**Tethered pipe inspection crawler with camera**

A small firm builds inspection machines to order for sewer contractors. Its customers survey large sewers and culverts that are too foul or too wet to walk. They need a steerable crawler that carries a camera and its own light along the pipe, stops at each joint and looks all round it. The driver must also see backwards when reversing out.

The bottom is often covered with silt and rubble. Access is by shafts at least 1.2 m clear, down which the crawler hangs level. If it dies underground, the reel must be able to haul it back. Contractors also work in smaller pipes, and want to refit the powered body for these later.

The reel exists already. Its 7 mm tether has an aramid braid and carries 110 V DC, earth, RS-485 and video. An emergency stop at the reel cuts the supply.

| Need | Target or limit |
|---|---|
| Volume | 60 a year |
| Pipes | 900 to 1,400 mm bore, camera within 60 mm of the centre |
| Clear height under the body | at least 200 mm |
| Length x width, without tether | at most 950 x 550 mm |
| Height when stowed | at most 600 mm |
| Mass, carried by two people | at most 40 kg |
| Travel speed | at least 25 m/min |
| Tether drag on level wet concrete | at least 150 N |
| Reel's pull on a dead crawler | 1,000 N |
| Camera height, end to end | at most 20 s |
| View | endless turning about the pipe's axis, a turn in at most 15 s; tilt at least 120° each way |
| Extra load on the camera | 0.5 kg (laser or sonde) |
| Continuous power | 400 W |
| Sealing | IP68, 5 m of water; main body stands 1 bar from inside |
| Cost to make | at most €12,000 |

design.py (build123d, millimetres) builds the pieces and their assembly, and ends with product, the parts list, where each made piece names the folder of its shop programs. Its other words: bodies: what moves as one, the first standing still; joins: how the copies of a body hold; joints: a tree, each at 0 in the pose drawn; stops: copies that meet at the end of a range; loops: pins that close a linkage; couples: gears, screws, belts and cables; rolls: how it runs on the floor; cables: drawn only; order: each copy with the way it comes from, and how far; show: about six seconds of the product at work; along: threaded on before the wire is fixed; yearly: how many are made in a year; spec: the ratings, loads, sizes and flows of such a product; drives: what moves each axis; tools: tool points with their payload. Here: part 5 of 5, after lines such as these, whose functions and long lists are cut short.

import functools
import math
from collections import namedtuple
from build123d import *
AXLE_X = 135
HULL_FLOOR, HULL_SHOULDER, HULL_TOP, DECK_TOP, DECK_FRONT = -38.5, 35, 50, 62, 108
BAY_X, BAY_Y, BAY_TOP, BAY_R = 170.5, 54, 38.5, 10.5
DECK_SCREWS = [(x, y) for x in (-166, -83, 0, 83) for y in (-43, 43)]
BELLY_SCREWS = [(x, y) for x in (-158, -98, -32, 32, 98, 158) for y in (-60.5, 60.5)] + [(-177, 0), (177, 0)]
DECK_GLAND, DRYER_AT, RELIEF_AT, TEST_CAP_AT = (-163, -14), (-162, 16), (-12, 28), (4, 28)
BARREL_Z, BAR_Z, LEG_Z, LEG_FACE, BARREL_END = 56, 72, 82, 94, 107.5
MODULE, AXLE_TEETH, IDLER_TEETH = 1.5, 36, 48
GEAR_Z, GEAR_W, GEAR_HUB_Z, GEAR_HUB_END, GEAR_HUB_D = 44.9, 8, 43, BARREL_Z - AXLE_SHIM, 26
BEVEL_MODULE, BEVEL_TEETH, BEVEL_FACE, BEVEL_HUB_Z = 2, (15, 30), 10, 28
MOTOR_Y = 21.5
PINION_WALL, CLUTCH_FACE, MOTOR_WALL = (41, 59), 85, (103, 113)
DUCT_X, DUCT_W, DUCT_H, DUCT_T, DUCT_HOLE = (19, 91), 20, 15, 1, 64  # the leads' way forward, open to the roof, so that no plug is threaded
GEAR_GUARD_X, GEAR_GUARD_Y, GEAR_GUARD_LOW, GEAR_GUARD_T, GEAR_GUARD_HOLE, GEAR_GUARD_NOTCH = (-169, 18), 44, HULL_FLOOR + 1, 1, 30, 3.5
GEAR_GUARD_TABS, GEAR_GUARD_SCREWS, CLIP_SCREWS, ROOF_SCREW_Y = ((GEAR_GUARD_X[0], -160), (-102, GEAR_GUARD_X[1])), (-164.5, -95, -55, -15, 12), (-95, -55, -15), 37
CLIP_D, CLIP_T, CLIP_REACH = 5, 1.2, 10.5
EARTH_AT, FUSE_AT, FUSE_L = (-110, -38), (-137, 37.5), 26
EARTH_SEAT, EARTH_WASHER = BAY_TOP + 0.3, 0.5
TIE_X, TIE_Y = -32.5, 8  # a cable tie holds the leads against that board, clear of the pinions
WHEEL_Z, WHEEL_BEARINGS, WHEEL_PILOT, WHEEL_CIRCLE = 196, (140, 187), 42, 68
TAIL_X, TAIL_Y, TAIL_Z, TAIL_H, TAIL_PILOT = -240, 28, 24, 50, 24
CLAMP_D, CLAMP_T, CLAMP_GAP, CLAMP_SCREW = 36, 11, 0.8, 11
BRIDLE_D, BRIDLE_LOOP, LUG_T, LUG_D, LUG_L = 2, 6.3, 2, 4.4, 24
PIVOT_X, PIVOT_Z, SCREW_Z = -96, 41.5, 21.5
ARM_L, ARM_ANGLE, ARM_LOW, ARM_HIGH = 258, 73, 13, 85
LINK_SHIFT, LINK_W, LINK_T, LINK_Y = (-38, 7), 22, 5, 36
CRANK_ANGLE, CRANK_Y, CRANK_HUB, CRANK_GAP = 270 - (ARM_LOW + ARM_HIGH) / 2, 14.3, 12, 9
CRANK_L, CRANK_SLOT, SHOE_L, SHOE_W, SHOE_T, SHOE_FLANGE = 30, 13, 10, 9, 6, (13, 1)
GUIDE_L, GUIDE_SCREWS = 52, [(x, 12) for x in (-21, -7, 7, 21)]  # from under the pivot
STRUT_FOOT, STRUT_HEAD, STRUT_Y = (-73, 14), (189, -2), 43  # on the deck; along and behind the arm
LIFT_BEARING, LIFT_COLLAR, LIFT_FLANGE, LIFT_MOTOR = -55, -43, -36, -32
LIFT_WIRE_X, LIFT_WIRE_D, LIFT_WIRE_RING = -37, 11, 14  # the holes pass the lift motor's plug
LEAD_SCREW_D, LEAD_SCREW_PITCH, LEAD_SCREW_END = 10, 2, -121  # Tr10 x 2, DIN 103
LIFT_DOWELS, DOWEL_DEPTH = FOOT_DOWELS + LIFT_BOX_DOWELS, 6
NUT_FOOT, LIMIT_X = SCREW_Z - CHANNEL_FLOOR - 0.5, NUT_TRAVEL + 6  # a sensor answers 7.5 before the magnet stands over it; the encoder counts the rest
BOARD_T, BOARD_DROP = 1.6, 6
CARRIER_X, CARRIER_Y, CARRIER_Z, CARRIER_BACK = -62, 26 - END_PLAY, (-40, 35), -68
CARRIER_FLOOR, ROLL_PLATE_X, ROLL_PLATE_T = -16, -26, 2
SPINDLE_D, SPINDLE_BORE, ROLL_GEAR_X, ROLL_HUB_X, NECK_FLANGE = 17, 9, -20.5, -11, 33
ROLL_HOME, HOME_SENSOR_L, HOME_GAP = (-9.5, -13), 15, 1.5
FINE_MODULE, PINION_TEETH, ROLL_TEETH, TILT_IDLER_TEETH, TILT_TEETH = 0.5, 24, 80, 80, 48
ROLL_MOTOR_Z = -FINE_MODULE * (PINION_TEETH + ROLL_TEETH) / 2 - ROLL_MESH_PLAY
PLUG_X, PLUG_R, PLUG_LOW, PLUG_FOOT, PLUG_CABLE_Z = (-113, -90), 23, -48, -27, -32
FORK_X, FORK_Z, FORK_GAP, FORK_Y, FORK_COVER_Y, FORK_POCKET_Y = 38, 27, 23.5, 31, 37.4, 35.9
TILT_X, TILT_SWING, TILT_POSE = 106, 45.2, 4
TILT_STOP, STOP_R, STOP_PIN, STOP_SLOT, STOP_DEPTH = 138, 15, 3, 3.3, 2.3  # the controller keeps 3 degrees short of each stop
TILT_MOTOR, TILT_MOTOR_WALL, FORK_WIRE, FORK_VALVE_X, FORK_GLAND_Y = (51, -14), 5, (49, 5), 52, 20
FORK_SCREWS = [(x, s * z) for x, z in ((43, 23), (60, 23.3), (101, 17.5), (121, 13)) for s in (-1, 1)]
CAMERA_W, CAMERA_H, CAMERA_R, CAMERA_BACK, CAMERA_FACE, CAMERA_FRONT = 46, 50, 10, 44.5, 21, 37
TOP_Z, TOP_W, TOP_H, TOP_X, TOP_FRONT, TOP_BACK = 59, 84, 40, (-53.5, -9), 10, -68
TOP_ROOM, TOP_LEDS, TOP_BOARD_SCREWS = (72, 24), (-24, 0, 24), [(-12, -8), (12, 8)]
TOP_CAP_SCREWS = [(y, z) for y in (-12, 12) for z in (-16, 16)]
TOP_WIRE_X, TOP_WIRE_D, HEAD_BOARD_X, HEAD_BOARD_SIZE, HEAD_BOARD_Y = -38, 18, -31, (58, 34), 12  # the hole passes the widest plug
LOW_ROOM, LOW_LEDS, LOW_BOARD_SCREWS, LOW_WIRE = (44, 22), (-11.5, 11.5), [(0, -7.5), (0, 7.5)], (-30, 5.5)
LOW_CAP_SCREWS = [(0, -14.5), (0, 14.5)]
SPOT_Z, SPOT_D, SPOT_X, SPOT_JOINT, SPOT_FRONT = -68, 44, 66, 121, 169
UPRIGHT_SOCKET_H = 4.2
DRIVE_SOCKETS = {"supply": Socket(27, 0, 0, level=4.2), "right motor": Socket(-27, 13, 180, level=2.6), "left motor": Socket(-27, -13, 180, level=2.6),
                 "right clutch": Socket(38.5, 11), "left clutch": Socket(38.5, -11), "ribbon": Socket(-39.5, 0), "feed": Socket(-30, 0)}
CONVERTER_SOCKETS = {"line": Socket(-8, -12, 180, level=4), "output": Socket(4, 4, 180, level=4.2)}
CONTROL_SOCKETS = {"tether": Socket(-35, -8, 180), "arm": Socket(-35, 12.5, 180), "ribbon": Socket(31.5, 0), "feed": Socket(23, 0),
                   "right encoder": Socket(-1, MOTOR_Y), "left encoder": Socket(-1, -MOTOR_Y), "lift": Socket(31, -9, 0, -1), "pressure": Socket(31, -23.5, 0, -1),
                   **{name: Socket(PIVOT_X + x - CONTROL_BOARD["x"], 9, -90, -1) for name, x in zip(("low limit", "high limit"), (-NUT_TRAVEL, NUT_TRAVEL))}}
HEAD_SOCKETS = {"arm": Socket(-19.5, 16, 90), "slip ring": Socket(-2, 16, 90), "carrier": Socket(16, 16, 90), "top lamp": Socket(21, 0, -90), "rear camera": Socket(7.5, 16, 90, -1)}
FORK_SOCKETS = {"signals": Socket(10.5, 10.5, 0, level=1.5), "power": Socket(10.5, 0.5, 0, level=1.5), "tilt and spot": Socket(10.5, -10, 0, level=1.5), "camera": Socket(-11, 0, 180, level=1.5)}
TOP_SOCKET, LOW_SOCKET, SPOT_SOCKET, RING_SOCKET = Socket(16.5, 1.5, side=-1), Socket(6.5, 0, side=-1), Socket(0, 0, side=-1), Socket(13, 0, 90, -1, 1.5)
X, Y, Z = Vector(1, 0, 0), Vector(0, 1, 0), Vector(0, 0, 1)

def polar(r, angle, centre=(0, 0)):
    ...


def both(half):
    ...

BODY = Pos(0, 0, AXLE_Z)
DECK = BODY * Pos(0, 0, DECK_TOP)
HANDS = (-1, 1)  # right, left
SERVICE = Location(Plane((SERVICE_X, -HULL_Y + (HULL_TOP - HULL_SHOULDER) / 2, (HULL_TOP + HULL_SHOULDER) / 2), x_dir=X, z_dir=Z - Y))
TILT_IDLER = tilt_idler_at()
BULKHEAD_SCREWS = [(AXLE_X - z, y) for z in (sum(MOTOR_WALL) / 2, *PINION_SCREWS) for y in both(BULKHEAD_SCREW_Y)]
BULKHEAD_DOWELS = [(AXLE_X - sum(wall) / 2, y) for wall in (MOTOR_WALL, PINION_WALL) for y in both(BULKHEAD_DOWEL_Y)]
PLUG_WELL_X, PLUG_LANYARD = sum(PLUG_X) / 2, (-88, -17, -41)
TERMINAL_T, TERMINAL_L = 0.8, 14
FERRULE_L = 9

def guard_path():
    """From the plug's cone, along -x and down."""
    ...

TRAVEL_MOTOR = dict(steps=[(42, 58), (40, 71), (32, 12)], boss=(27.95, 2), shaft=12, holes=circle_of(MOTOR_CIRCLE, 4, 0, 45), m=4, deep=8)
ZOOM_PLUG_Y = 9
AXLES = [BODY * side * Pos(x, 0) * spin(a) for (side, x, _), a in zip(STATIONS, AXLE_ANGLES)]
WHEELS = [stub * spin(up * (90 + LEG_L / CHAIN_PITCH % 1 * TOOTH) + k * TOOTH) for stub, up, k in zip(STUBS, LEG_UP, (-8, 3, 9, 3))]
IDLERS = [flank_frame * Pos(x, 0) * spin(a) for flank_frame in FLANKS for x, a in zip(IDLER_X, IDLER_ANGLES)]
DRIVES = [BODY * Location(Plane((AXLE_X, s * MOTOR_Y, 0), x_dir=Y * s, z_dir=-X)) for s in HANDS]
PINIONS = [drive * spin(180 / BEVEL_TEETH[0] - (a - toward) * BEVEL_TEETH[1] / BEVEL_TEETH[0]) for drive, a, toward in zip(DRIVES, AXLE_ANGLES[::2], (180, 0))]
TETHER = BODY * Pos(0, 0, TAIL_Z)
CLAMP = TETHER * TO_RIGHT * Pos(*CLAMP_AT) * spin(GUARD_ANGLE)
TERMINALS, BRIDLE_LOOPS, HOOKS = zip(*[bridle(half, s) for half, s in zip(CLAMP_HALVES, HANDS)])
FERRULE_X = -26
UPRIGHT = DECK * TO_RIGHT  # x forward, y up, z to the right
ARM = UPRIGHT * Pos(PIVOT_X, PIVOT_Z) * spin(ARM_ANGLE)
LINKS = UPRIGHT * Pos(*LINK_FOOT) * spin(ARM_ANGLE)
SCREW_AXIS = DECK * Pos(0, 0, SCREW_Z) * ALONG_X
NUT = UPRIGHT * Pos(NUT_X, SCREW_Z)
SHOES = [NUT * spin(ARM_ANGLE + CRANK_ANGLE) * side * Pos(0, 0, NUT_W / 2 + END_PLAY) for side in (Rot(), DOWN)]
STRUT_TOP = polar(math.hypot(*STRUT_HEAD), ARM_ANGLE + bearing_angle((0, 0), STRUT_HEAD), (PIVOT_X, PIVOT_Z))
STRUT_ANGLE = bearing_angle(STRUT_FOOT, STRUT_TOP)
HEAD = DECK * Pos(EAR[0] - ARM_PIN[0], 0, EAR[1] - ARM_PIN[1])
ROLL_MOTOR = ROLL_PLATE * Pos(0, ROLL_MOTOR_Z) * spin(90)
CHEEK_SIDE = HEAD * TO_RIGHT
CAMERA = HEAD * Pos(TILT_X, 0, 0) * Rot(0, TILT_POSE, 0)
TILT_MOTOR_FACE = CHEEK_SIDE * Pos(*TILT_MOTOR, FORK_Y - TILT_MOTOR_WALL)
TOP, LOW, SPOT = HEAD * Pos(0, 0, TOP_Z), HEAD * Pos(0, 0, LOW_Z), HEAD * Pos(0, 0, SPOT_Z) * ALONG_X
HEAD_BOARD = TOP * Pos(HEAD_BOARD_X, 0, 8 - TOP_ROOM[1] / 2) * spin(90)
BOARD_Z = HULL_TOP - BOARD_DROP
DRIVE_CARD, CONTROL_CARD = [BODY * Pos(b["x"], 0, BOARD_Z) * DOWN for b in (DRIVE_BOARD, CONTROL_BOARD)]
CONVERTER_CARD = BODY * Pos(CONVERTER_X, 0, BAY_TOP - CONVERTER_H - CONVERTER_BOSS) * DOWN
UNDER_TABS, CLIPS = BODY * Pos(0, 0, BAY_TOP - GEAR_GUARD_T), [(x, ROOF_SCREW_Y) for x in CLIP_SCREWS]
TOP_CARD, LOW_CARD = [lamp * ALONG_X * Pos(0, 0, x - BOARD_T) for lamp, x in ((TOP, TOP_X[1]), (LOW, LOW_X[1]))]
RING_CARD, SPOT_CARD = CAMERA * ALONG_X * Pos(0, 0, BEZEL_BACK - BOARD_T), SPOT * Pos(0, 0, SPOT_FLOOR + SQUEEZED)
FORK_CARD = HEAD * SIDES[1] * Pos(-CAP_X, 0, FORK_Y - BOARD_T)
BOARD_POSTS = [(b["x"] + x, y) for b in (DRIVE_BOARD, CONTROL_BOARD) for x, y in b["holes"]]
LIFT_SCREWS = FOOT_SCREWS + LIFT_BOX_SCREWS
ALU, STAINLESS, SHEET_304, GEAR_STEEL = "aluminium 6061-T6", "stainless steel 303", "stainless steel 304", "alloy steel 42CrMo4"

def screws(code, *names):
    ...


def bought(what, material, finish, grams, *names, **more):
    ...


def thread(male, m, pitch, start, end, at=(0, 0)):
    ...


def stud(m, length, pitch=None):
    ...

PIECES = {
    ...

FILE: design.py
    **bought("thick washer DIN6340 M8, 8.4 x 23 x 4", "stainless steel 304", "stainless steel", 11, "Stub washer"),
    **bought("small lifting eye M6, stainless", "stainless steel 304", "stainless steel", 13, "Lowering eye", "Bridle eye", threads=stud(6, 9)),
    **bought("shoulder screw 8 x 8, M6, low head, stainless", STAINLESS, "stainless steel", 7, "Ear screw", "Link screw", threads=stud(6, 8)),
    **bought("shoulder screw 6 x 12, M5, low head, stainless", STAINLESS, "stainless steel", 5, "Strut screw", threads=stud(5, 7)),
    **bought("self-sealing button head screw M3 x 8", "stainless steel 304", "stainless steel", 0.6, "Service screw", threads=stud(3, 8)),
    **bought("self-sealing button head screw M5 x 6", "stainless steel 304", "stainless steel", 1.8, "Grease plug", threads=stud(5, 6)),
    **bought("self-sealing countersunk screw M2.5 x 10", "stainless steel 304", "stainless steel", 0.4, "Zoom screw", threads=[thread(True, 2.5, 0.45, -1.55, -10)]),
    **bought("brass hexagon post M3 x 6 with stud", "brass", "brass", 1.3, "Board post", threads=[*stud(3, 6), thread(False, 3, 0.5, BOARD_DROP, 1)]),
    **bought("brass hexagon post M3 x 8 with stud", "brass", "brass", 1.6, "Roll post", threads=[*stud(3, 6), thread(False, 3, 0.5, 8, 1)]),
    **bought("brass hexagon post M3 x 8, tapped through", "brass", "brass", 1.4, "Head board post", threads=[thread(False, 3, 0.5, 8, 0)]),
    **screws("ISO4762 M2x4", "Slip ring screw"),
    **screws("ISO4762 M2x5", "Roll motor screw", "Fork board screw"),
    **screws("ISO4762 M2x6", "Tilt motor screw", "Ring board screw", "Spot board screw", "Top lamp board screw", "Low lamp board screw"),
    **screws("ISO4762 M2x8", "Fork cover screw"),
    **screws("ISO4762 M2x12", "Bezel screw"),
    **screws("ISO4762 M3x10", "Neck screw"),
    **screws("ISO4762 M3x12", "Top back screw"),
    **screws("ISO4762 M3x14", "Roll housing screw"),
    **screws("ISO4762 M3x16", "Top front screw", "Low front screw"),
    **screws("ISO4762 M3x20", "Converter screw"),
    **screws("ISO4762 M3x8", "Clutch screw"),
    **screws("ISO4762 M3x40", "Saddle screw"),
    **screws("ISO4762 M4x6", "Earth screw"),
    **screws("ISO4762 M4x10", "Deck screw"),
    **screws("ISO4762 M4x16", "Travel motor screw"),
    **screws("ISO4762 M5x10", "Spot clamp screw"),  # tightened to 0.4 N m only, as more spreads the saddle; its head stays clear of the boss
    **screws("ISO4762 M5x16", "Bulkhead screw"),
    **screws("ISO4762 M5x20", "Tether clamp screw"),
    **screws("ISO4762 M5x25", "Leg screw"),
    **screws("ISO4762 M5x30", "Bracket screw"),
    **screws("ISO4762 M5x45", "Tail screw"),
    **screws("ISO4762 M6x16", "Hub screw", "Wheel end screw", "Lift screw"),
    **screws("ISO4762 M8x16", "Side bar screw"),
    **screws("ISO7380 M3x5", "Head board screw"),
    **screws("ISO7380 M3x6", "Board screw", "Roll plate screw", "Fuse holder screw"),
    **screws("ISO7380 M3x10", "Low housing screw", "Resistor screw"),
    **screws("ISO7380 M4x6", "Guard screw"),
    **screws("ISO7380 M4x10", "Clip screw"),
    **screws("ISO7380 M5x12", "Rim bolt"),
    **screws("ISO7040 M5", "Rim nut", "Roll clutch nut"),
    **screws("ISO7380 M5x16", "Sprocket screw"),
    **screws("ISO7380 M8x16", "Wheel bolt"),
    **screws("ISO7380 M8x20", "Stub screw"),
    **screws("ISO10642 M3x8", "Lift motor screw", "Guide screw"),
    **screws("ISO10642 M3x10", "Belly screw", "Top housing screw"),
    **screws("ISO10642 M3x12", "Carrier cover screw"),
    **screws("ISO10642 M3x16", "Head post screw"),
    **screws("ISO10642 M4x12", "Axle housing screw", "Centre boss screw"),
    **screws("ISO10642 M4x16", "Cheek screw"),
    **screws("ISO4026 M3x16", "Trunnion screw"),
    **screws("ISO4026 M4x5", "Coupling screw"),
    **screws("ISO4026 M4x6", "Pivot set screw", "Armature screw"),
}


# ---- What moves
def copies(k, *names):
    """The k-th set of each name; (name, n) has n copies in a set."""
    sets = [(name, 1) if isinstance(name, str) else name for name in names]
    return [f"{name}-{k * n + i + 1}" for name, n in sets for i in range(n)]


def only(*names):
    return copies(0, *names)


def pairs(first, second, how, count=1):
    """Joins each of count copies of first to its copy of second; (name, n) has n of first to a copy."""
    name, n = (second, 1) if isinstance(second, str) else second
    return [[f"{first}-{k + 1}", f"{name}-{k // n + 1}", how] for k in range(count)]


def at(frame, *point):
    return [round(c, 3) for c in (frame * Pos(*point)).position]


def way_of(frame, *direction):
    return [round(c, 5) for c in (frame * Pos(*direction)).position - frame.position]


def hinge(name, on, where, axis=Y, **more):
    return {"name": name, "type": "hinge", "on": on, "moves": name, "at": where, "axis": list(axis), **more}


def geared(follows, drive, ratio, follower, driver):
    return {"follows": follows, "drive": drive, "ratio": ratio, "between": [follower, driver]}


def chained(follows, drive, follower, driver, k):
    return {"follows": follows, "drive": drive, "between": [f"Sprocket-{follower + 1}", f"Sprocket-{driver + 1}"], "belt": f"Chain-{k + 1}"}


SIDE_NAMES = ("right", "left")
STATION_NAMES = [f"{side} {end}" for side in SIDE_NAMES for end in ("front", "rear")]
TRAINS = ((0, 1, 2), (5, 4, 3))  # each side's idlers, from the front
BODIES, JOINTS, COUPLES, LOOPS = {"frame": ["Hull-1"]}, [], [], []

for k, station in enumerate(STATION_NAMES):
    end = station.split()[1].title()
    BODIES[f"{station} axle"] = copies(k // 2, f"{end} axle", (f"{end} gear key", 2), *["Bevel wheel"] * (end == "Front")) + copies(
        k, ("Axle bearing inner", 2), "Axle shim", "Axle gear", "Gear circlip", "Hub circlip", "Hub key", "Drive hub", "Hub washer", "Hub screw", "Sprocket", ("Sprocket screw", 3))
    BODIES[f"{station} wheel"] = copies(k + 4, "Sprocket", ("Sprocket screw", 3)) + copies(
        k, "Wheel hub", "Wheel seal", ("Wheel bearing outer", 2), "Wheel circlip", "Hub cap", "Hub cap seal", "Inner rim", "Outer rim", ("Rim bolt", 4), ("Rim nut", 4), ("Wheel bolt", 4),
        "Tyre", "Inner tube", "Valve stem", "Valve cap")
    JOINTS += [hinge(f"{station} wheel", "frame", at(WHEELS[k], 0, 0, WHEEL_Z)), hinge(f"{station} axle", "frame", at(AXLES[k], 0, 0, BAR_Z))]

for k, (side, s) in enumerate(zip(SIDE_NAMES, HANDS)):
    front, rear = 2 * k, 2 * k + 1
    BODIES[f"{side} pinion"] = copies(k, "Pinion shaft", "Bevel pinion", "Pinion pin", "Pinion bearing inner", "Clutch rotor", "Clutch key", "Clutch circlip", "Clutch armature", "Armature screw", "Travel motor shaft")
    JOINTS.append(hinge(f"{side} pinion", "frame", at(DRIVES[k], 0, 0, sum(PINION_WALL) / 2), X))
    COUPLES += [chained(f"{side} front axle", f"{side} front wheel", front, front + 4, front),
                geared(f"{side} pinion", f"{side} front axle", s * BEVEL_TEETH[1] / BEVEL_TEETH[0], f"Bevel pinion-{k + 1}", f"Bevel wheel-{k + 1}")]
    train = [(f"{side} front axle", f"Axle gear-{front + 1}", AXLE_TEETH)]
    for n, i in enumerate(TRAINS[k]):
        train.append((f"{side} idler {n + 1}", f"Idler gear-{i + 1}", IDLER_TEETH))
        BODIES[train[-1][0]] = copies(i, "Idler gear", "Idler bush")
        JOINTS.append(hinge(train[-1][0], "frame", at(IDLERS[i], 0, 0, GEAR_Z + GEAR_W / 2)))
    train.append((f"{side} rear axle", f"Axle gear-{rear + 1}", AXLE_TEETH))
    COUPLES += [geared(b[0], a[0], -a[2] / b[2], b[1], a[1]) for a, b in zip(train, train[1:])]
    COUPLES.append(chained(f"{side} rear wheel", f"{side} rear axle", rear + 4, rear, rear))

BODIES |= {
    "lift": only("Arm core", "Lift crank", "Shear pin", "Right cheek", "Left cheek", "Pivot shaft", "Pivot set screw", ("Cheek screw", 6), ("Cheek dowel", 2), ("Ear bush", 2))
    + copies(1, "Strut spacer", "Strut screw") + copies(3, "Strut spacer", "Strut screw"),
    "lead screw": only("Lead screw", "Coupling screw", "Lift motor shaft", "Lift bearing inner", "Lift circlip"),
    "lift nut": only("Lift nut", "Nut magnet", ("Screw wiper", 2)),
    "carrier": only("Carrier", "Carrier gasket", "Carrier cover", ("Carrier cover screw", 4), "Head socket", "Head plug", "Plug housing", "Well plug", "Plug grommet", ("Ear screw", 2),
                    "Roll housing", "Roll housing seal", ("Roll housing screw", 3), ("Roll bearing outer", 2), "Roll bearing circlip", "Roll seal", ("Roll post", 2), "Roll plate",
                    ("Roll plate screw", 2), "Roll motor", ("Roll motor screw", 2), "Slip ring stator", ("Slip ring screw", 2), "Top housing", "Top housing seal", ("Top housing screw", 4),
                    "Head board", ("Head board post", 2), ("Head board screw", 2), ("Head post screw", 2), ("Top gasket", 2), "Top front", "Top back", ("Top front screw", 4),
                    ("Top back screw", 4), "Rear camera", "Top lamp board", ("Top lamp board screw", 2), ("Top lens", 3), "Low housing", "Low housing seal", ("Low housing screw", 4),
                    "Low gasket", "Low front", ("Low front screw", 2), "Low lamp board", ("Low lamp board screw", 2), ("Low lens", 2),
                    "Top lamp pad", "Low lamp pad", "Roll home sensor") + ["Link screw-2", "Link screw-4"],
    "roll pinion": only("Roll motor shaft", "Roll clutch hub", "Roll pinion", "Roll clutch washer", ("Roll clutch spring", 2), "Roll clutch nut"),
    "camera roll": only("Fork", "Roll spindle", ("Roll bearing inner", 2), ("Roll spacer", 2), "Roll key", "Roll gear", "Roll gear circlip", "Slip ring rotor", "Neck seal", ("Neck screw", 3),
                 "Camera valve", "Fork gland", "Tilt motor", ("Tilt motor screw", 2), "Tilt idler pin", ("Tilt bearing outer", 2), ("Tilt seal", 2), ("Fork gasket", 2), "Right fork cover",
                 "Left fork cover", ("Fork cap", 2), ("Fork cover screw", 2 * len(FORK_SCREWS)), "Spot saddle", ("Saddle screw", 2), "Spot clamp screw", "Spot body", "Spot hood", "Spot seal", "Spot window",
                 "Spot board", ("Spot board screw", 2), "Spot reflector", "Spot gland", "Spot pad", "Roll magnet", "Tilt stop pin", "Stop pin seal", "Fork board", ("Fork board screw", 2)),
    "tilt pinion": only("Tilt motor shaft", "Pinion"),
    "tilt idler": only("Tilt idler"),
    "camera tilt": only("Camera housing", "Drive trunnion", "Wire trunnion", "Trunnion liner", ("Tilt bearing inner", 2), ("Trunnion screw", 2), "Zoom module", ("Zoom screw", 2), "Bezel gasket", "Camera bezel",
                 ("Bezel screw", 4), "Camera window", ("Camera lamp lens", 4), "Ring board", ("Ring board screw", 2), "Tilt magnet", "Tilt gear", ("Tilt clutch spring", 2), "Tilt clutch circlip"),
}
TILT_ENDS = [end - TILT_POSE for end in both(TILT_STOP)]
JOINTS += [
    hinge("lift", "frame", at(ARM), range=[ARM_ANGLE - ARM_HIGH, ARM_ANGLE - ARM_LOW]),
    hinge("carrier", "lift", at(ARM, ARM_L, 0)),
    hinge("lead screw", "frame", at(SCREW_AXIS, 0, 0, LIFT_BEARING), X),
    {"name": "lift nut", "type": "slide", "on": "frame", "moves": "lift nut", "at": at(NUT), "axis": list(X)},
    hinge("camera roll", "carrier", at(HEAD), X, range=[-360, 360]),  # endless, through the slip ring
    hinge("roll pinion", "carrier", at(ROLL_MOTOR), X),
    hinge("camera tilt", "camera roll", at(CAMERA), range=TILT_ENDS),
    hinge("tilt idler", "camera roll", at(CHEEK_SIDE, *TILT_IDLER, FORK_Y)),
    hinge("tilt pinion", "camera roll", at(TILT_MOTOR_FACE)),
]

COUPLES += [
    geared("lead screw", "lift nut", -360 / LEAD_SCREW_PITCH, "Lead screw-1", "Lift nut-1"),
    geared("roll pinion", "camera roll", -ROLL_TEETH / PINION_TEETH, "Roll pinion-1", "Roll gear-1"),
    geared("tilt idler", "camera tilt", -TILT_TEETH / TILT_IDLER_TEETH, "Tilt idler-1", "Tilt gear-1"),
    geared("tilt pinion", "tilt idler", -TILT_IDLER_TEETH / PINION_TEETH, "Pinion-1", "Tilt idler-1"),
]
for k, (side, s) in enumerate(zip(SIDE_NAMES, HANDS)):
    BODIES |= {f"{side} link": copies(k, "Levelling link", ("Link bush", 2)), f"{side} spring rod": copies(k, "Gas spring rod"), f"{side} spring tube": copies(k, "Gas spring tube", "Gas spring eye"),
               f"{side} shoe": copies(k, "Lift shoe")}
    JOINTS += [hinge(f"{side} link", "frame", at(LINKS, 0, 0, -s * LINK_Y)), hinge(f"{side} spring rod", "frame", at(UPRIGHT, *STRUT_FOOT, -s * STRUT_Y)),
               {"name": f"{side} spring tube", "type": "slide", "on": f"{side} spring rod", "moves": f"{side} spring tube", "at": at(UPRIGHT, *STRUT_TOP, -s * STRUT_Y), "axis": way_of(UPRIGHT, *polar(1, STRUT_ANGLE))},
               {"name": f"{side} shoe", "type": "slide", "on": "lift", "moves": f"{side} shoe", "at": at(SHOES[k], 0, 0, SHOE_T / 2), "axis": way_of(SHOES[k], 1, 0, 0)}]
    LOOPS += [{"between": [f"{side} link", "carrier"], "at": at(LINKS, ARM_L, 0, -s * LINK_Y), "axis": list(Y)},
              {"between": [f"{side} spring tube", "lift"], "at": at(UPRIGHT, *STRUT_TOP, -s * STRUT_Y), "axis": list(Y)},
              {"between": [f"{side} shoe", "lift nut"], "at": at(SHOES[k], 0, 0, SHOE_T / 2), "axis": list(Y)}]

JOINS = [
    *pairs("Limit sensor", ("Deck", 2), "glue", 2), *pairs("Bulkhead dowel", ("Hull", 4), "press", 4), *pairs("Idler pin", ("Hull", 4), "press", 4), *pairs("Idler bush", "Idler gear", "press", 6),
    *pairs("Pinion pin", "Pinion shaft", "press", 2), *pairs("Pinion pin", "Bevel pinion", "press", 2),
    *pairs("Axle seal", ("Axle housing", 2), "press", 8), *pairs("Leg dowel", "Leg", "press", 4), *pairs("Wheel seal", "Wheel hub", "press", 4), *pairs("Hub cap", "Wheel hub", "press", 4),
    *pairs("Lift dowel", ("Deck", len(LIFT_DOWELS)), "press", len(LIFT_DOWELS)), *pairs("Gap pad", ("Deck", 2), "glue", 2),
    *pairs("Inner tube", "Tyre", "press", 4),  # by its air, at 1 bar
    *pairs("Bend guard", "Tether plug", "weld"),  # welded before the tether is potted into the plug
    *pairs("Anchor cone", "Tether anchor", "glue"), *pairs("Snap hook", "Bridle eye", "linked", 2),
    *pairs("Screw bush", "Link bracket", "press"), *pairs("Flange dowel", "Lift housing", "press"), *pairs("Lift seal", "Lift housing", "press"), *pairs("Nut magnet", "Lift nut", "glue"), *pairs("Foot bush", ("Lift foot", 2), "press", 2),
    *pairs("Cheek dowel", ("Arm core", 2), "press", 2), *pairs("Link bush", ("Levelling link", 2), "press", 4), ["Ear bush-1", "Right cheek-1", "press"], ["Ear bush-2", "Left cheek-1", "press"],
    *pairs("Plug grommet", "Plug housing", "press"), *pairs("Roll seal", "Roll housing", "press"), ["Roll clutch hub-1", "Roll motor shaft-1", "glue"], ["Pinion-1", "Tilt motor shaft-1", "glue"],
    *pairs("Roll magnet", "Roll gear", "glue"), *pairs("Tilt magnet", "Camera housing", "glue"), *pairs("Tilt stop pin", "Fork", "press"), *pairs("Tilt idler pin", "Fork", "press"), *pairs("Tilt seal", ("Fork", 2), "press", 2),
    *pairs("Converter", "Converter board", "solder"), *pairs("Brake resistor", "Converter board", "solder"), *pairs("Cable tie", "Converter board", "tie"), *pairs("Loom duct", "Pinion bulkhead", "glue"),
    *pairs("Screw wiper", ("Lift nut", 2), "glue", 2), *pairs("Trunnion liner", "Wire trunnion", "press"),
    ["Drive trunnion-1", "Camera housing-1", "glue"], ["Wire trunnion-1", "Camera housing-1", "glue"],  # a low-strength sealant; the set screws hold them
    ["Fork cap-1", "Right fork cover-1", "glue"], ["Fork cap-2", "Left fork cover-1", "glue"], *pairs("Camera window", "Camera bezel", "glue"),
    *pairs("Camera lamp lens", ("Camera bezel", 4), "glue", 4), *pairs("Spot window", "Spot hood", "glue"), *pairs("Spot reflector", "Spot board", "glue"), *pairs("Rear camera", "Top back", "glue"),
    *pairs("Top lens", ("Top front", 3), "glue", 3), *pairs("Low lens", ("Low front", 2), "glue", 2),
]


# ---- Order of assembly
def first(*names):
    return {"put": list(names)}


def fit(names, way, travel=30):
    return {"put": names, "from": [round(c, 5) for c in way], "travel": travel}


def led(names, *moves):
    return {"put": names, "path": [[round(c, 3) for c in move] for move in moves]}


def group(name, *steps):
    return {"group": name, "steps": list(steps)}


def rings(name, k):
    return copies(k, f"{name} outer", f"{name} inner")


def axle_steps(k):
    """Builds an axle's cartridge and sets it in the hull; a thin sleeve covers the keyseat as it passes the seals."""
    out, end, name = Y * HANDS[k // 2], STATION_NAMES[k].split()[1].title(), f"{STATION_NAMES[k]} cartridge"
    radial = Vector(way_of(AXLES[k], 1, 0, 0))
    return [group(name, first(*copies(k, "Axle housing")), fit(copies(2 * k + 1, "Axle seal"), -out, 55), fit(copies(2 * k, "Axle seal"), -out, 50), fit(rings("Axle bearing", 2 * k + 1), -out, 40),
                  fit(copies(k // 2, f"{end} axle"), -out, 100), fit(rings("Axle bearing", 2 * k), -out, 50), fit(copies(k, "Axle shim"), -out, 35),
                  *[fit([key], way, 25) for key, way in zip(copies(k // 2, (f"{end} gear key", 2)), (radial, -radial))], fit(copies(k, "Axle housing seal"), -out, 45)),
            fit([f"@{name}"], out, 50), fit(copies(k, ("Axle housing screw", 4)), out, 80)]


def gear_steps(side):
    out, front, rear = Y * HANDS[side], 2 * side, 2 * side + 1
    steps = []
    for i, pin in zip(range(3 * side, 3 * side + 3), (f"Idler pin-{2 * side + 1}", f"Centre boss-{side + 1}", f"Idler pin-{2 * side + 2}")):
        steps += [group(f"stud {i + 1}", first(pin), fit(copies(i, "Idler pin seal"), -out, 20)), fit([f"@stud {i + 1}"], out, 30),
                  group(f"idler {i + 1}", first(*copies(i, "Idler gear")), fit(copies(i, "Idler bush"), out, 10)),
                  led([f"@idler {i + 1}"], -out * 12, -Z * 90), led(copies(i, "Idler circlip"), -out * 8, -Z * 60)]
    return steps + [fit(copies(side, ("Centre boss screw", 4)), out), led(copies(front, "Axle gear"), -out * 33, -Z * 80), led(copies(rear, "Axle gear"), -out * 20, -Z * 80),
                    led(copies(side, "Bevel wheel"), -out * 20, -Z * 80), led(copies(side, ("Gear circlip", 2)), -out * 8, -Z * 60)]


def pinion_steps(k):
    return [fit(rings("Pinion bearing", k), -X), fit(copies(k, "Clutch coil"), -X), fit(copies(k, ("Clutch screw", 4)), -X, 40),
            group(f"pinion {k + 1}", first(*copies(k, "Pinion shaft")), fit(copies(k, "Bevel pinion"), X), fit(copies(k, "Pinion pin"), way_of(PINIONS[k], 1, 0, 0))),
            fit([f"@pinion {k + 1}"], X, 50), led(copies(k, "Clutch key"), Vector(way_of(PINIONS[k], 2.6, 0, 0)), -X * 30), fit(copies(k, "Clutch rotor"), -X, 35), fit(copies(k, "Clutch circlip"), -X)]


def leg_steps(k):
    out, station = Y * HANDS[k // 2], STATION_NAMES[k]
    return [group(f"{station} leg", first(*copies(k, "Leg")), fit(copies(k, "Stub axle"), out), fit(copies(k, "Stub washer"), -out), fit(copies(k, "Stub screw"), -out)),
            fit([f"@{station} leg"], out, 70), fit(copies(k, "Leg dowel", ("Leg screw", 4)), out, 70), fit(copies(k, "Hub circlip"), out, 40), fit(copies(k, "Hub key"), way_of(AXLES[k], 1, 0, 0)),
            group(f"{station} drive hub", first(*copies(k, "Drive hub")), fit(copies(k, "Sprocket"), -out), fit(copies(k, ("Sprocket screw", 3)), -out)),
            fit([f"@{station} drive hub"], out, 40), fit(copies(k, "Hub washer"), out), fit(copies(k, "Hub screw"), out),
            group(f"{station} wheel hub", first(*copies(k, "Wheel hub")), fit(copies(k, "Wheel seal"), out, 80), fit(copies(k + 4, "Sprocket"), -out), fit(copies(k + 4, ("Sprocket screw", 3)), -out)),
            fit([f"@{station} wheel hub"], out, 100), fit(rings("Wheel bearing", 2 * k), out, 70), fit(copies(k, "Wheel spacer"), out, 60), fit(rings("Wheel bearing", 2 * k + 1), out),
            fit(copies(k, "Wheel circlip", "Wheel washer"), out), fit(copies(k, "Wheel end screw"), out), {"put": copies(k, "Chain"), "in_place": "wound"},  # laid on open, and shut with its link
            group(f"{station} cap", first(*copies(k, "Hub cap")), fit(copies(k, "Hub cap seal"), -out, 10)), fit([f"@{station} cap"], out),
            group(f"{station} tyre", first(*copies(k, "Inner rim")), fit(copies(k, "Tyre", "Inner tube"), out, 100), fit(copies(k, "Outer rim"), out, 60), fit(copies(k, ("Rim bolt", 4), "Valve stem"), out, 50),
                  fit(copies(k, ("Rim nut", 4)), -out, 50), fit(copies(k, "Valve cap"), out)),
            fit([f"@{station} tyre"], out, 60), fit(copies(k, ("Wheel bolt", 4)), out, 50)]


def lamp_steps(name, lenses, screws):
    return [group(f"{name.lower()} lamp", first(f"{name} front-1"), fit(only((f"{name} lens", lenses)), -X), fit(only(f"{name} lamp pad"), -X), fit(only(f"{name} lamp board"), -X),
                  fit(only((f"{name} lamp board screw", 2)), -X)),
            fit(only(f"{name} gasket"), X), fit([f"@{name.lower()} lamp"], X), fit(only((f"{name} front screw", screws)), X)]


def cover_steps(k):
    out, name = Y * HANDS[k], f"{SIDE_NAMES[k]} cover"
    return [fit(copies(k, "Fork gasket"), out), group(name, first(f"{SIDE_NAMES[k].title()} fork cover-1"), fit(copies(k, "Fork cap"), out)), fit([f"@{name}"], out),
            fit(copies(k, ("Fork cover screw", len(FORK_SCREWS))), out)]


def each_side(*names, travel=30):
    return [fit(copies(k, *names), Y * s, travel) for k, s in enumerate(HANDS)]


SIGHT, CAMERA_UP = Vector(way_of(CAMERA, 1, 0, 0)), Vector(way_of(CAMERA, 0, 0, 1))
SERVICE_OUT = way_of(SERVICE, 0, 0, 1)
FORK_STEPS = [
    first("Fork-1"), fit(only("Tilt motor", "Tilt motor shaft"), Y, 70), fit(only(("Tilt motor screw", 2), "Tilt idler pin"), -Y), fit(["Pinion-1"], -Y),
    *each_side("Tilt seal"), *each_side("Tilt bearing outer", "Tilt bearing inner"), group("camera", first("Camera housing-1"), fit(only("Tilt magnet"), Y)), fit(["@camera"], SIGHT, 80),
    group("stop pin", first("Tilt stop pin-1"), fit(only("Stop pin seal"), Y, 10)), fit(["@stop pin"], -Y),
    group("tilt clutch", first("Drive trunnion-1"), *[fit([name], Y) for name in only("Tilt gear", ("Tilt clutch spring", 2), "Tilt clutch circlip")]), fit(["@tilt clutch"], -Y),
    fit(only("Wire trunnion"), Y), fit(only("Trunnion liner"), Y),
    fit(only(("Trunnion screw", 2), "Zoom module"), SIGHT, 70), fit(only(("Zoom screw", 2)), -CAMERA_UP), fit(only("Bezel gasket"), SIGHT),
    group("bezel", first("Camera bezel-1"), fit(only("Camera window", ("Camera lamp lens", 4)), SIGHT), fit(only("Ring board"), -SIGHT), fit(only(("Ring board screw", 2)), -SIGHT)),
    fit(["@bezel"], SIGHT), fit(only(("Bezel screw", 4)), SIGHT), fit(only("Tilt idler"), -Y), *cover_steps(0),
    fit(only("Fork board"), Y), fit(only(("Fork board screw", 2)), Y), fit(only("Camera valve"), Z), fit(only("Fork gland", "Spot saddle"), -Z), fit(only(("Saddle screw", 2)), -Z, 50),
    group("spot", first("Spot body-1"), fit(only("Spot gland"), -X), fit(only("Spot pad"), X), fit(only("Spot board"), X), fit(only(("Spot board screw", 2), "Spot seal"), X), fit(only("Spot reflector"), X),
          group("hood", first("Spot hood-1"), fit(only("Spot window"), -X)), fit(["@hood"], X)),
    fit(["@spot"], X, 100), fit(only("Spot clamp screw"), -Z),
    group("spindle", first("Roll spindle-1"), fit(only("Neck seal"), X)), fit(["@spindle"], -X), fit(only(("Neck screw", 3)), -X),
]
HEAD_STEPS = [
    first("Carrier-1"),
    group("roll housing", first("Roll housing-1"), fit(rings("Roll bearing", 0), X, 35), fit(["Roll spacer-2"], X), fit(rings("Roll bearing", 1), X), fit(only("Roll bearing circlip"), X),
          fit(only("Roll seal"), X), fit(only("Roll housing seal"), -X)),
    fit(["@roll housing"], X), fit(only(("Roll housing screw", 3)), -X, 70),
    fit(only("Low housing seal"), -Z), fit(only("Low housing"), -Z), fit(only(("Low housing screw", 4)), -Z), *lamp_steps("Low", len(LOW_LEDS), len(LOW_CAP_SCREWS)),
    group("fork", *FORK_STEPS), fit(["@fork"], X, 70), fit(["Roll spacer-1"], -X, 70), led(only("Roll key"), Y * 1.9, -X * 60),
    group("roll gear", first("Roll gear-1"), fit(only("Roll magnet"), -X)), fit(["@roll gear"], -X, 60), fit(only("Roll gear circlip", ("Roll post", 2)), -X, 60),
    group("roll plate", first("Roll plate-1"), fit(only("Roll motor", "Roll motor shaft"), -X), fit(only(("Roll motor screw", 2)), X),
          group("roll clutch", first("Roll clutch hub-1"), *[fit([name], X) for name in only("Roll pinion", "Roll clutch washer", ("Roll clutch spring", 2), "Roll clutch nut")]), fit(["@roll clutch"], X),
          fit(only("Slip ring stator", "Slip ring rotor"), -X), fit(only(("Slip ring screw", 2), "Roll home sensor"), -X)),
    fit(["@roll plate"], -X, 60), fit(only(("Roll plate screw", 2)), -X, 60), *cover_steps(1),  # shut once the slip ring's leads are plugged into the fork board
    fit(only("Carrier gasket"), -X), fit(only("Carrier cover"), -X), fit(only(("Carrier cover screw", 4), "Head socket"), -X),
    group("top housing", first("Top housing-1"),
          group("head board", first("Head board-1"), fit(only(("Head board post", 2)), -Z), fit(only(("Head board screw", 2)), Z)), fit(["@head board"], X, 60), fit(only(("Head post screw", 2)), -Z)),
    fit(only("Top housing seal"), Z), fit(["@top housing"], Z), fit(only(("Top housing screw", 4)), Z, 50), *lamp_steps("Top", len(TOP_LEDS), len(TOP_CAP_SCREWS)),
    group("top back", first("Top back-1"), fit(only("Rear camera"), X)), fit(["Top gasket-2"], -X), fit(["@top back"], -X), fit(only(("Top back screw", 4)), -X),  # shut once the head board is plugged
    group("plug", first("Plug housing-1"), fit(only("Head plug"), X), fit(only("Well plug"), -Z), fit(only("Plug grommet"), -X)), fit(["@plug"], -X),
]
DECK_STEPS = [
    first("Deck-1"), fit(only(("Limit sensor", 2)), -Z), fit(only(("Lift dowel", len(LIFT_DOWELS))), Z), fit(only("Lift foot", "Lift wire seal"), Z),
    fit(only(("Guide strip", 2)), Z, 70), fit(only(("Guide screw", 2 * len(GUIDE_SCREWS))), Z, 70),
    group("lift drive", first("Lift housing-1"), fit(only("Lift seal", "Flange dowel"), X, 50),
          group("lift motor", first("Motor flange-1"), fit(only("Lift motor", "Lift motor shaft"), X), fit(only(("Lift motor screw", 4)), -X), fit(only("Lead screw"), -X), fit(only("Coupling screw"), Y),
                fit(only("Thrust sleeve"), -X, 100), fit(rings("Lift bearing", 0), -X, 80), fit(only("Lift circlip"), -X, 80)),
          fit(["@lift motor"], X, 110), group("motor tube", first("Motor tube-1"), fit(only("Motor tube seal"), -X)), fit(["@motor tube"], X, 100)),  # the motor's plug goes ahead, down through the housing
    fit(["@lift drive"], Z, 70),
    group("lift nut", first("Lift nut-1"), fit(only("Nut magnet"), -Z), fit(["Screw wiper-1"], -X), fit(["Screw wiper-2"], X), *each_side("Lift shoe")), fit(["@lift nut"], -X, 60),  # the motor draws it in
    group("link bracket", first("Link bracket-1"), fit(only("Screw bush"), X)), led(["@link bracket"], -X * 8, Z * 70), fit(only(("Bracket screw", 2)), Z, 70),
    fit(only(("Bonded seal", len(LIFT_SCREWS))), -Z), fit(only(("Lift screw", len(LIFT_SCREWS))), -Z), fit(only(("Board post", len(BOARD_POSTS)), ("Gap pad", 2)), -Z),
    fit(only("Drive board", "Control board"), -Z), fit(only(("Board screw", len(BOARD_POSTS))), -Z), fit(only("Deck gland", "Relief valve", "Pressure sensor"), Z), fit(only("Deck seal"), -Z),
]
ORDER = [
    first("Hull-1"), *[step for k in range(4) for step in axle_steps(k)], *gear_steps(0), *gear_steps(1),
    group("converter", first("Converter board-1"), fit(only("Converter", "Brake resistor"), Z)), led(["@converter"], -X * 70, -Z * 90), fit(only(("Converter screw", 4), "Resistor screw"), -Z, 90),
    {"put": only("Cable tie"), "in_place": "tied"},  # once both leads are plugged; the duct then comes up round them
    *[led(only(f"{side.title()} gear guard"), Y * -s * 8, -Z * 90) for side, s in zip(SIDE_NAMES, HANDS)],
    fit(only(("Guard screw", 2 * len(GEAR_GUARD_SCREWS) - len(CLIPS)), ("Cable clip", len(CLIPS)), "Earth washer"), -Z, 90), fit(only(("Clip screw", len(CLIPS)), "Earth terminal"), -Z, 90),
    led(only("Fuse holder"), -Z * 5, -Y * 20, -Z * 90), fit(only("Earth screw", ("Fuse holder screw", 2)), -Z, 90),
    group("pinion bulkhead", first("Pinion bulkhead-1"), *pinion_steps(0), *pinion_steps(1), fit(only("Loom duct"), Z)), led(["@pinion bulkhead"], -X * 26, -Z * 90),
    group("motor bulkhead", first("Motor bulkhead-1"), *[fit(copies(k, "Travel motor", "Travel motor shaft"), -X) for k in range(2)], fit(only(("Travel motor screw", 8)), X),
          *[step for k in range(2) for step in (fit(copies(k, "Clutch armature"), X), fit(copies(k, "Armature screw"), way_of(PINIONS[k], 1, 0, 0), 10))]),
    led(["@motor bulkhead"], -X * 3, -Z * 90), fit(only(("Bulkhead dowel", len(BULKHEAD_DOWELS)), ("Bulkhead screw", len(BULKHEAD_SCREWS))), Z),
    group("tail", first("Tail block-1"), fit(only("Tail seal"), X)), fit(["@tail"], -X), fit(only(("Tail screw", 4)), -X, 60), fit(only("Tether socket"), -X), fit(only("Fill valve"), Z), *each_side("Bridle eye"),
    group("deck", *DECK_STEPS), fit(["@deck"], Z), fit(only(("Deck screw", len(DECK_SCREWS))), Z),  # its boards are plugged while it is held over the hull
    group("belly", first("Belly plate-1"), fit(only("Belly seal"), Z)), fit(["@belly"], -Z), fit(only(("Belly screw", len(BELLY_SCREWS))), -Z),
    fit(only("Service gasket"), SERVICE_OUT), fit(only("Service cover"), SERVICE_OUT), fit(only(("Service screw", 2), "Grease plug"), SERVICE_OUT),
    *each_side("Side bar", travel=70), *each_side("Side bar screw"), fit(only(("Lowering eye", 2)), Z),
    *each_side("Foot bush"),
    group("arm", first("Arm core-1"), fit(only("Lift crank"), way_of(ARM, -1, 0, 0)), fit(only("Shear pin"), -Y, 50), *each_side("Cheek dowel"), fit(["Right cheek-1"], -Y), fit(["Left cheek-1"], Y),
          *each_side(("Cheek screw", 3)), fit(["Ear bush-1"], Y, 15), fit(["Ear bush-2"], -Y, 15)),
    fit(["@arm"], way_of(ARM, *polar(-1, CRANK_ANGLE)), 70), fit(only("Pivot shaft"), -Y, 80), fit(only("Pivot set screw"), way_of(ARM, *polar(1, 120)), 20),
    group("head", *HEAD_STEPS), fit(["@head"], Z, 130), *each_side("Ear screw"),
    *[step for k, s in enumerate(HANDS) for step in (group(f"link {k + 1}", first(*copies(k, "Levelling link")), fit(copies(k, ("Link bush", 2)), Y * -s)), fit([f"@link {k + 1}"], Y * s))],
    *each_side(("Link screw", 2)), *each_side(("Strut spacer", 2)), *each_side("Gas spring tube", "Gas spring eye", "Gas spring rod"), *each_side(("Strut screw", 2)), fit(only("Dryer cartridge"), Z),
    *[step for k in range(4) for step in leg_steps(k)],
    group("tether", first("Tether plug-1"), fit(only("Bend guard"), -X), fit(["Tether clamp-2"], Y),
          group("anchor", first("Tether anchor-1"), fit(only("Anchor cone"), way_of(CLAMP, 1, 0, 0))), fit(["@anchor"], -Y), fit(["Tether clamp-1"], -Y),
          *each_side("Bridle terminal"), *each_side("Tether clamp screw"), *each_side("Bridle ferrule")),  # each loop is swaged round its hook on the bench
    fit(["@tether"], -X), *[{"put": copies(k, "Snap hook", "Snap hook gate"), "in_place": "opened"} for k in range(2)],
]


# ---- Cables
def cable(d, *stops, finish="black rubber"):
    """A cable through (body, point) stops; it runs through each along the line from the one before to the next, unless a way is given."""
    points = [Vector(stop[1]) for stop in stops]
    ways = [Vector(stop[2]) if len(stop) > 2 else points[min(k + 1, len(points) - 1)] - points[max(k - 1, 0)] for k, stop in enumerate(stops)]
    return {"d": d, "finish": finish, "through": [[stop[0], [round(c, 2) for c in p], [round(c, 4) for c in w.normalized()]] for stop, p, w in zip(stops, points, ways)]}


def lead(d, body, *corners, finish="black rubber", end=None):
    """A lead in straight runs, bent round each corner at a little over three diameters' radius; end: the body at its far end."""
    points = [Vector(c) for c in corners]
    ways = [(b - a).normalized() for a, b in zip(points, points[1:])]
    stops = [(body, points[0], ways[0])]
    for corner, before, after in zip(points[1:], ways, ways[1:]):
        tangent = 3.1 * d * math.tan(math.radians(before.get_angle(after)) / 2)
        stops += [(body, corner - before * tangent, before), (body, corner + after * tangent, after)]
    return cable(d, *stops, (end or body, points[-1], ways[-1]), finish=finish)


def wires(d, body, step, colours, *corners, end=None):
    """Single wires that run side by side, a step apart."""
    shifts = [step * (k - (len(colours) - 1) / 2) for k in range(len(colours))]
    return [lead(d, body, *[Vector(c) + shift for c in corners], finish=f"{colour} rubber", end=end) for shift, colour in zip(shifts, colours)]


def mouth(card, socket, out=0, aside=0):
    """The point that lies out from a socket's mouth."""
    face = BOARD_T * (socket.side > 0)
    if socket.facing is None:
        return at(card, socket.x, socket.y, face + socket.side * (UPRIGHT_SOCKET_H + out))
    return at(card, *polar(aside, socket.facing + 90, polar(out, socket.facing, socket[:2])), face + socket.side * socket.level)


def within(frame, *points):
    return [at(frame, *p) for p in points]


def drive(name, out=0, aside=0):
    return mouth(DRIVE_CARD, DRIVE_SOCKETS[name], out, aside)


def control(name, out=0):
    return mouth(CONTROL_CARD, CONTROL_SOCKETS[name], out)


def head(name, out=0, aside=0):
    return mouth(HEAD_BOARD, HEAD_SOCKETS[name], out, aside)


def fork(name, out=0, aside=0):
    return mouth(FORK_CARD, FORK_SOCKETS[name], out, aside)


def riser(x, y, start, name, aside=0):
    """Up through the hole between carrier and top housing, back under the head board, and round its rear edge into a socket."""
    turn, under = head(name, 5.8, aside), TOP_Z - TOP_ROOM[1] / 2 + 2
    return [*within(HEAD, (TOP_WIRE_X + x, y, start), (TOP_WIRE_X + x, y, under)), (*turn[:2], HEAD.position.Z + under), turn, head(name, 0, aside)]


def to_converter(y, name, aside):
    """Through the duct, under the cable tie and into a socket of the converter's board."""
    tie = (Vector(at(CONVERTER_CARD, TIE_X, -y, BOARD_T + 1.75)) + X * x for x in (-4.5, 4.5))
    return [*within(BODY, *[(x, y, DUCT_Z) for x in (DUCT_X[0] - 8, DUCT_X[1] + 1)]), *tie, *[mouth(CONVERTER_CARD, CONVERTER_SOCKETS[name], out, aside) for out in (9, -12)]]


def through_clips(aside):
    """Along the roof through the cable clips, and in to the middle of the hull."""
    return [(x, CLIP_LINE[0] + aside, CLIP_LINE[1]) for x in (CLIP_SCREWS[0] - 9, CLIP_SCREWS[-1] + 10 + aside)]


def bridle_wire(terminal, loop):
    """From its terminal through the ferrule, round the snap hook and back into the ferrule."""
    stop = lambda frame, point, angle: ("frame", at(frame, *point), way_of(frame, *polar(1, angle)))
    ferrule = (FERRULE_X - FERRULE_L, FERRULE_X)
    return cable(BRIDLE_D, *[stop(terminal, (x, 0, LUG_D / 2 + 0.1), 0) for x in (LUG_L / 2, LUG_L)], *[stop(loop, (x, BRIDLE_D / 2), 0) for x in ferrule],
                 *[stop(loop, polar(BRIDLE_LOOP, a), a - 90) for a in range(90, -91, -45)], *[stop(loop, (x, -BRIDLE_D / 2), 180) for x in ferrule[::-1]], finish="stainless steel")


FUSE_LINE, CLIP_LINE = (FUSE_AT[1], BAY_TOP - 7), (ROOF_SCREW_Y - CLIP_REACH, BAY_TOP - GEAR_GUARD_T - CLIP_T - CLIP_D / 2)
DUCT_FLOOR = BAY_TOP - DUCT_H + DUCT_T
DUCT_Z = DUCT_FLOOR + 3.5
HALL_CORES = ("red", "black", "yellow")  # supply, ground and signal
GUARD = [*[(at(TETHER, *guard_path() @ u), guard_path() % u) for u in (0, 0.2, 0.4, 0.6, 0.8, 1)], (at(CLAMP, -CLAMP_D / 2, 0, 0), way_of(CLAMP, -1, 0, 0))]
SOCKET_BACK, MOTOR_BACK = TAIL_X + 14, AXLE_X - MOTOR_WALL[1] - sum(length for _, length in TRAVEL_MOTOR["steps"])
GAP_Z, ROTOR_END, COVER_WAY = BOARD_Z + 2.2, ROLL_PLATE_X + 10.1, FORK_Y + 1.5  # between deck and boards; the slip ring's rotor; under the left fork cover

# Rails
#   110 V, 4.5 A: from the reel, whose emergency stop cuts it, through tether, tail connector, a T6.3 A fuse and a VH plug to the converter's board, which has a surge clamp and 100 uF. The clutches then drop open. The tether's earth core is screwed to the hull.
#   24 V, 21 A: from that board, by two 2.5 mm2 wires with XT60 plugs, to the drive board; fused there at 2 A, by the feed lead to the control board; fused at 1.5 A, by the arm cable to the head board.
#     When the motors brake, a chopper on the converter's board holds the rail at 26.4 V, with up to 100 W into the brake resistor.
#   12 V, 3 A: from the step-down converter on the head board, for lamps, cameras and the camera's motors.
#   5 V and 3.3 V: from regulators on control board and head board, for logic, encoders and sensors.
# Loads and sensors
#   Travel motors, 7.5 A, 12 A peak: a MOSFET bridge with freewheel diodes and a current shunt each on the drive board, motor leads with XT30 plugs; the controller holds their sum to 18 A; encoders by their own leads to the control board.
#   Clutches, 0.3 A: a 0.5 A fuse, a transistor and a freewheel diode each on the drive board, clutch leads through the duct.
#   Lift motor, 0.75 A, held to 1 A, and its encoder: DRV8871 on the control board, lift lead through flange, housing and deck.
#   Limit sensors and pressure sensor: inputs of the control board, a lead each. The inclinometer is on that board.
#   Roll motor, 0.25 A, and its encoder: TB6612 on the head board, roll lead. Tilt motor and its encoder: the same chip, through slip ring, fork board and tilt lead.
#   Home sensors: roll by its lead to the head board; tilt is a Hall switch on the fork board, through the slip ring. Both axes are homed at each start.
#   Top and low lamp, 0.3 A each: a transistor on the head board, a lead each. Spot lamp, 0.3 A: a second transistor, through slip ring, fork board and spot cable.
#   Zoom module: 12 V, ground, zoom and video through slip ring, fork board and four wires in the hollow trunnion; its lamp output feeds the ring board. Rear camera: its lead to the head board's video switch.
#   RS-485 and video: tether, data lead, control board, arm cable, head board. On the control board each tether core has a surge blocker and a clamp, the bus its termination and bias, the video a balanced driver. The head board clamps the bus again at its socket.
#   The ribbon takes the commands to the drive board.
CABLES = [
    cable(7, *[("frame", *stop) for stop in GUARD], *[("frame", p) for p in ((-535, -35, 83), (-562, -92, 14), (-582, -202, 3.5))]),  # tether
    *[bridle_wire(*leg) for leg in zip(TERMINALS, BRIDLE_LOOPS)],
    cable(6, ("frame", at(DECK, *DECK_GLAND, -8), Z), ("frame", at(DECK, *DECK_GLAND, 24), Z), ("frame", at(DECK, -164, -13, 70)), ("frame", at(DECK, -184, -10, 125)),
          ("carrier", at(DECK, -188, -4, 180)), ("carrier", at(DECK, -165, -1, 225)), *[("carrier", at(HEAD, PLUG_X[0] + x, 0, PLUG_CABLE_Z), X) for x in (-4, 3.5)]),  # arm cable
    cable(3.5, *[("camera roll", at(HEAD, TILT_MOTOR[0], FORK_GLAND_Y, z - FORK_Z), -Z) for z in (4, -14)],
          *[("camera roll", at(HEAD, *p)) for p in ((47, 18, -84), (36, 13, -107), (23, 7, -113), (16, 3, -99), (24, 0, -77))],
          ("camera roll", at(SPOT, 0, 0, SPOT_X - 18), X), ("camera roll", mouth(SPOT_CARD, SPOT_SOCKET), X)),  # spot cable

    # in the hull; each lead from hull to deck has a loop that lets the deck be lifted 120, and that lies between the gear guards
    lead(2.4, "frame", *within(BODY, (SOCKET_BACK, 1.3, 21), (-164, 1.3, 21), (-161, *FUSE_LINE), (FUSE_AT[0] - FUSE_L / 2, *FUSE_LINE)), finish="brown rubber"),  # 110 V to the fuse
    lead(2.4, "frame", *within(BODY, *[(FUSE_AT[0] + FUSE_L / 2 + x, *FUSE_LINE) for x in (0, 8)], *through_clips(1.2)), *to_converter(5.6, "line", 2), finish="brown rubber"),
    lead(2.4, "frame", *within(BODY, (SOCKET_BACK, -1.3, 21), (-126, -1.3, 21), (-124, CLIP_LINE[0] - 1.2, 31), *through_clips(-1.2)), *to_converter(2.7, "line", -2), finish="blue rubber"),  # its return
    *[lead(3.3, "frame", *to_converter(s * 1.8 - 2.4, "output", s * 3.6)[::-1], *within(BODY, (-50, s * 1.8 - 2.4, DUCT_Z), *[(x, s * 25, z) for x, z in ((-50, DUCT_Z), (17, 27))]),
           drive("supply", 19, -s * 3.6), drive("supply", -12, -s * 3.6), finish=colour) for s, colour in zip(HANDS, ("black rubber", "red rubber"))],  # 24 V
    lead(2.6, "frame", *within(BODY, (SOCKET_BACK, -4, 26), (-162, -4, 26), (-150, EARTH_AT[1], 33), *[(EARTH_AT[0] - TERMINAL_L - x, EARTH_AT[1], EARTH_SEAT - EARTH_WASHER - 1.9) for x in (10, 0)]), finish="green rubber"),  # earth
    lead(3, "frame", *within(BODY, (SOCKET_BACK, 4, 26), (-135, 4, 26), (-135, 8, -25), (-158, 8, -25)), control("tether", 11), control("tether")),  # data
    lead(3, "frame", at(DECK, DECK_GLAND[0], -CONTROL_SOCKETS["arm"].y, -8), control("arm", 16), control("arm")),  # cores of the arm cable
    lead(1, "frame", drive("ribbon"), drive("ribbon", 8), control("ribbon", 8), control("ribbon"), finish="grey plastic"),  # ribbon
    lead(2.5, "frame", drive("feed"), drive("feed", 12), control("feed", 12), control("feed")),  # feed
    *[wire for side, s in zip(SIDE_NAMES, HANDS) for wire in (
        lead(4, "frame", drive(f"{side} motor"), drive(f"{side} motor", 10), *within(BODY, *[(x, s * 30, z) for x, z in ((-85, 26), (-157, 26), (-157, -28), (-132, -28), (-132, 0), (MOTOR_BACK, 0))])),
        lead(2, "frame", control(f"{side} encoder"), control(f"{side} encoder", 14.2), *within(BODY, *[(x, s * MOTOR_Y, z) for x, z in ((-164, 24), (-164, -34), (-128, -34), (-128, -8), (MOTOR_BACK, -8))])),
        lead(1.6, "frame", drive(f"{side} clutch"), drive(f"{side} clutch", 14.2), *within(BODY, *[(x, s * y, DUCT_FLOOR + 0.9) for x, y in ((-55, 15), (-55, 1.5), (DUCT_HOLE, 1.5))], (DUCT_HOLE + 2, s * 5.5, 13.2))))],
    lead(1.8, "frame", *within(DECK, (55, 0, SCREW_Z - 12), (51, 0, 6.5), (LIFT_WIRE_X - 2.5, 0, 6.5)), *within(BODY, (LIFT_WIRE_X - 2.5, 0, GAP_Z), (-60, 4.5, GAP_Z)), control("lift", 8), control("lift")),
    *[wire for name, s in zip(("low limit", "high limit"), HANDS) for wire in wires(
        0.8, "frame", 0.6 * (X + Y + Z), HALL_CORES, *within(BODY, (PIVOT_X + s * LIMIT_X, 0, HULL_TOP), *[(PIVOT_X + s * x, y, GAP_Z) for x, y in ((LIMIT_X, 0), (LIMIT_X + 20, 0), (LIMIT_X + 20, -5.8))]),
        control(name, 3.2), control(name))],
    lead(1.5, "frame", at(DECK, *TEST_CAP_AT, -8), *within(BODY, (*TEST_CAP_AT, GAP_Z), (-50, TEST_CAP_AT[1], GAP_Z)), control("pressure", 21), control("pressure")),

    # in the head; the leads to the head board are flat
    lead(2.4, "carrier", *within(HEAD, (PLUG_X[0] + 3.5, 0, PLUG_CABLE_Z), (PLUG_WELL_X + 1, 0, PLUG_CABLE_Z), (PLUG_X[1] - 16.7, 0, 0), (PLUG_X[1] - 8, 0, 0))),  # in the plug
    lead(1.3, "carrier", at(HEAD, CARRIER_BACK + 5.5, -5, 7), *riser(0, -5, 7, "arm")),  # from the head socket
    lead(1.3, "carrier", *riser(2.4, 0, 6.25, "slip ring")),  # the slip ring's stator
    lead(1.3, "carrier", *within(HEAD, *[(ROLL_PLATE_X - 34, y, ROLL_MOTOR_Z) for y in (6.5, 13)], (-52, 13, 2)), *riser(-1.6, 4, 16, "carrier")),  # roll lead: the encoder's cores, and the motor's pair
    *wires(0.6, "carrier", 0.45 * (X + Y + Z), ("red", "black"), *within(HEAD, *[(ROLL_PLATE_X - 31, y, ROLL_MOTOR_Z) for y in (7, 13)], (-49, 13, 2)), *riser(-0.2, 1.8, 14, "carrier", -1.5)),
    *wires(0.6, "carrier", 0.45 * (X + Y + Z), HALL_CORES, *within(HEAD, *[(ROLL_GEAR_X - HOME_GAP - HOME_SENSOR_L - x, *ROLL_HOME) for x in (0, 7)], (-44, -12, 8)), *riser(-3.5, 0, 18, "carrier", 3)),  # roll home sensor
    lead(1.3, "carrier", mouth(LOW_CARD, LOW_SOCKET), at(LOW, LOW_WIRE[0], 7, 0), *within(HEAD, (LOW_WIRE[0], 7, -36), (-31, 10.5, -24), (-34, 14, -2)), *riser(1.5, 5, 16, "carrier", -3)),
    lead(1.4, "carrier", mouth(TOP_CARD, TOP_SOCKET, -3), mouth(TOP_CARD, TOP_SOCKET, 4), head("top lamp", 4), head("top lamp")),
    lead(1.2, "carrier", *within(TOP, (TOP_BACK + 13.5, -3, 8), (-36, -3, 8), *[(x, HEAD_SOCKETS["rear camera"].x, 8) for x in (-36, -52.8)]), head("rear camera", 5.8), head("rear camera")),
    *[lead(1.6, "camera roll", *within(HEAD, (ROTOR_END, 0, z - 1), (FORK_WIRE[0], 0, z), (FORK_WIRE[0], COVER_WAY, z + 3)), fork(name, 7), fork(name))
      for name, z in (("signals", 3), ("power", 1.2))],  # the slip ring's rotor

    *wires(0.8, "camera roll", Z, ("red", "black", "yellow", "white"), fork("camera"), *within(HEAD, (TILT_X, FORK_Y + 3, 0), (TILT_X, ZOOM_PLUG_Y, 0)), end="camera tilt"),  # 12 V, ground, video and zoom
    lead(1.6, "camera roll", fork("tilt and spot", 0, -1), fork("tilt and spot", 7, -1), *within(HEAD, *[(48.5, y, TILT_MOTOR[1]) for y in (COVER_WAY, 36 + TILT_MOTOR_WALL - FORK_Y)])),  # tilt lead
    lead(1.6, "camera roll", fork("tilt and spot", 0, 3), fork("tilt and spot", 7, 3), *within(HEAD, (TILT_MOTOR[0], COVER_WAY, -11), *[(TILT_MOTOR[0], FORK_GLAND_Y, z) for z in (-11, 4 - FORK_Z)])),  # cores of the spot cable
    lead(1.2, "camera tilt", at(CAMERA, 11, RING_SOCKET.x, 7), mouth(RING_CARD, RING_SOCKET, 7), mouth(RING_CARD, RING_SOCKET)),
]

product = {
    "name": "Tethered pipe inspection crawler",
    "yearly": 60,
    "pieces": PIECES,
    "bodies": BODIES,
    "joins": JOINS,
    "joints": JOINTS,
    "stops": [{"joint": "camera tilt", "at": end, "between": ["Camera housing-1", "Tilt stop pin-1"]} for end in TILT_ENDS],
    "loops": LOOPS,
    "couples": COUPLES,
    "rolls": {"along": list(X), "wheels": [[f"{station} wheel", f"Tyre-{k + 1}"] for k, station in enumerate(STATION_NAMES)]},
    "drives": [
        *[{"joint": f"{side} front wheel", "by": copies(k, "Travel motor", "Travel motor shaft"), "rated": 25, "peak": 40, "speed": 234} for k, side in enumerate(SIDE_NAMES)],
        {"joint": "lift", "by": only("Lift motor", "Lift motor shaft"), "rated": 13, "peak": 26, "speed": 5, "brake": True},  # no brake, but a lead screw that locks itself
        {"joint": "camera roll", "by": only("Roll motor", "Roll motor shaft"), "rated": 0.8, "peak": 1.6, "speed": 30},
        {"joint": "camera tilt", "by": only("Tilt motor", "Tilt motor shaft"), "rated": 0.45, "peak": 0.9, "speed": 50},
    ],
    "tools": [{"on": "Camera bezel-1", "at": at(CAMERA, CAMERA_FRONT, 0, 0), "payload_kg": 0.5}],  # a laser or sonde on the camera
    "cables": CABLES,
    "order": ORDER,
    "show": [
        {"light": True, "seconds": 0.3},
        {"move": {"roll": 400, "lift": 50}, "seconds": 1.7},
        {"move": {"lift": 0}, "seconds": 1.2},
        {"move": {"camera tilt": -90}, "seconds": 0.7},
        {"move": {"camera roll": 360}, "seconds": 1.8},
        {"move": {"camera tilt": 0, "roll": 550}, "seconds": 0.8},
    ],
    "spec": {"size": [None, 472, 691], "grams": 35000, "volts": 110, "watts": 400, "ip": 68,  # the mass is an estimate
             "loads": [{"in": "Hull-1", "bar": 1}, {"on": "Tail block-1", "newtons": 1000, "way": [-1, 0, 0]},  # the relief valve's setting; the reel's pull
                       *[{"on": name, "newtons": 500, "way": [-1, 0, 0]} for name in only(("Bridle eye", 2))]]},
}
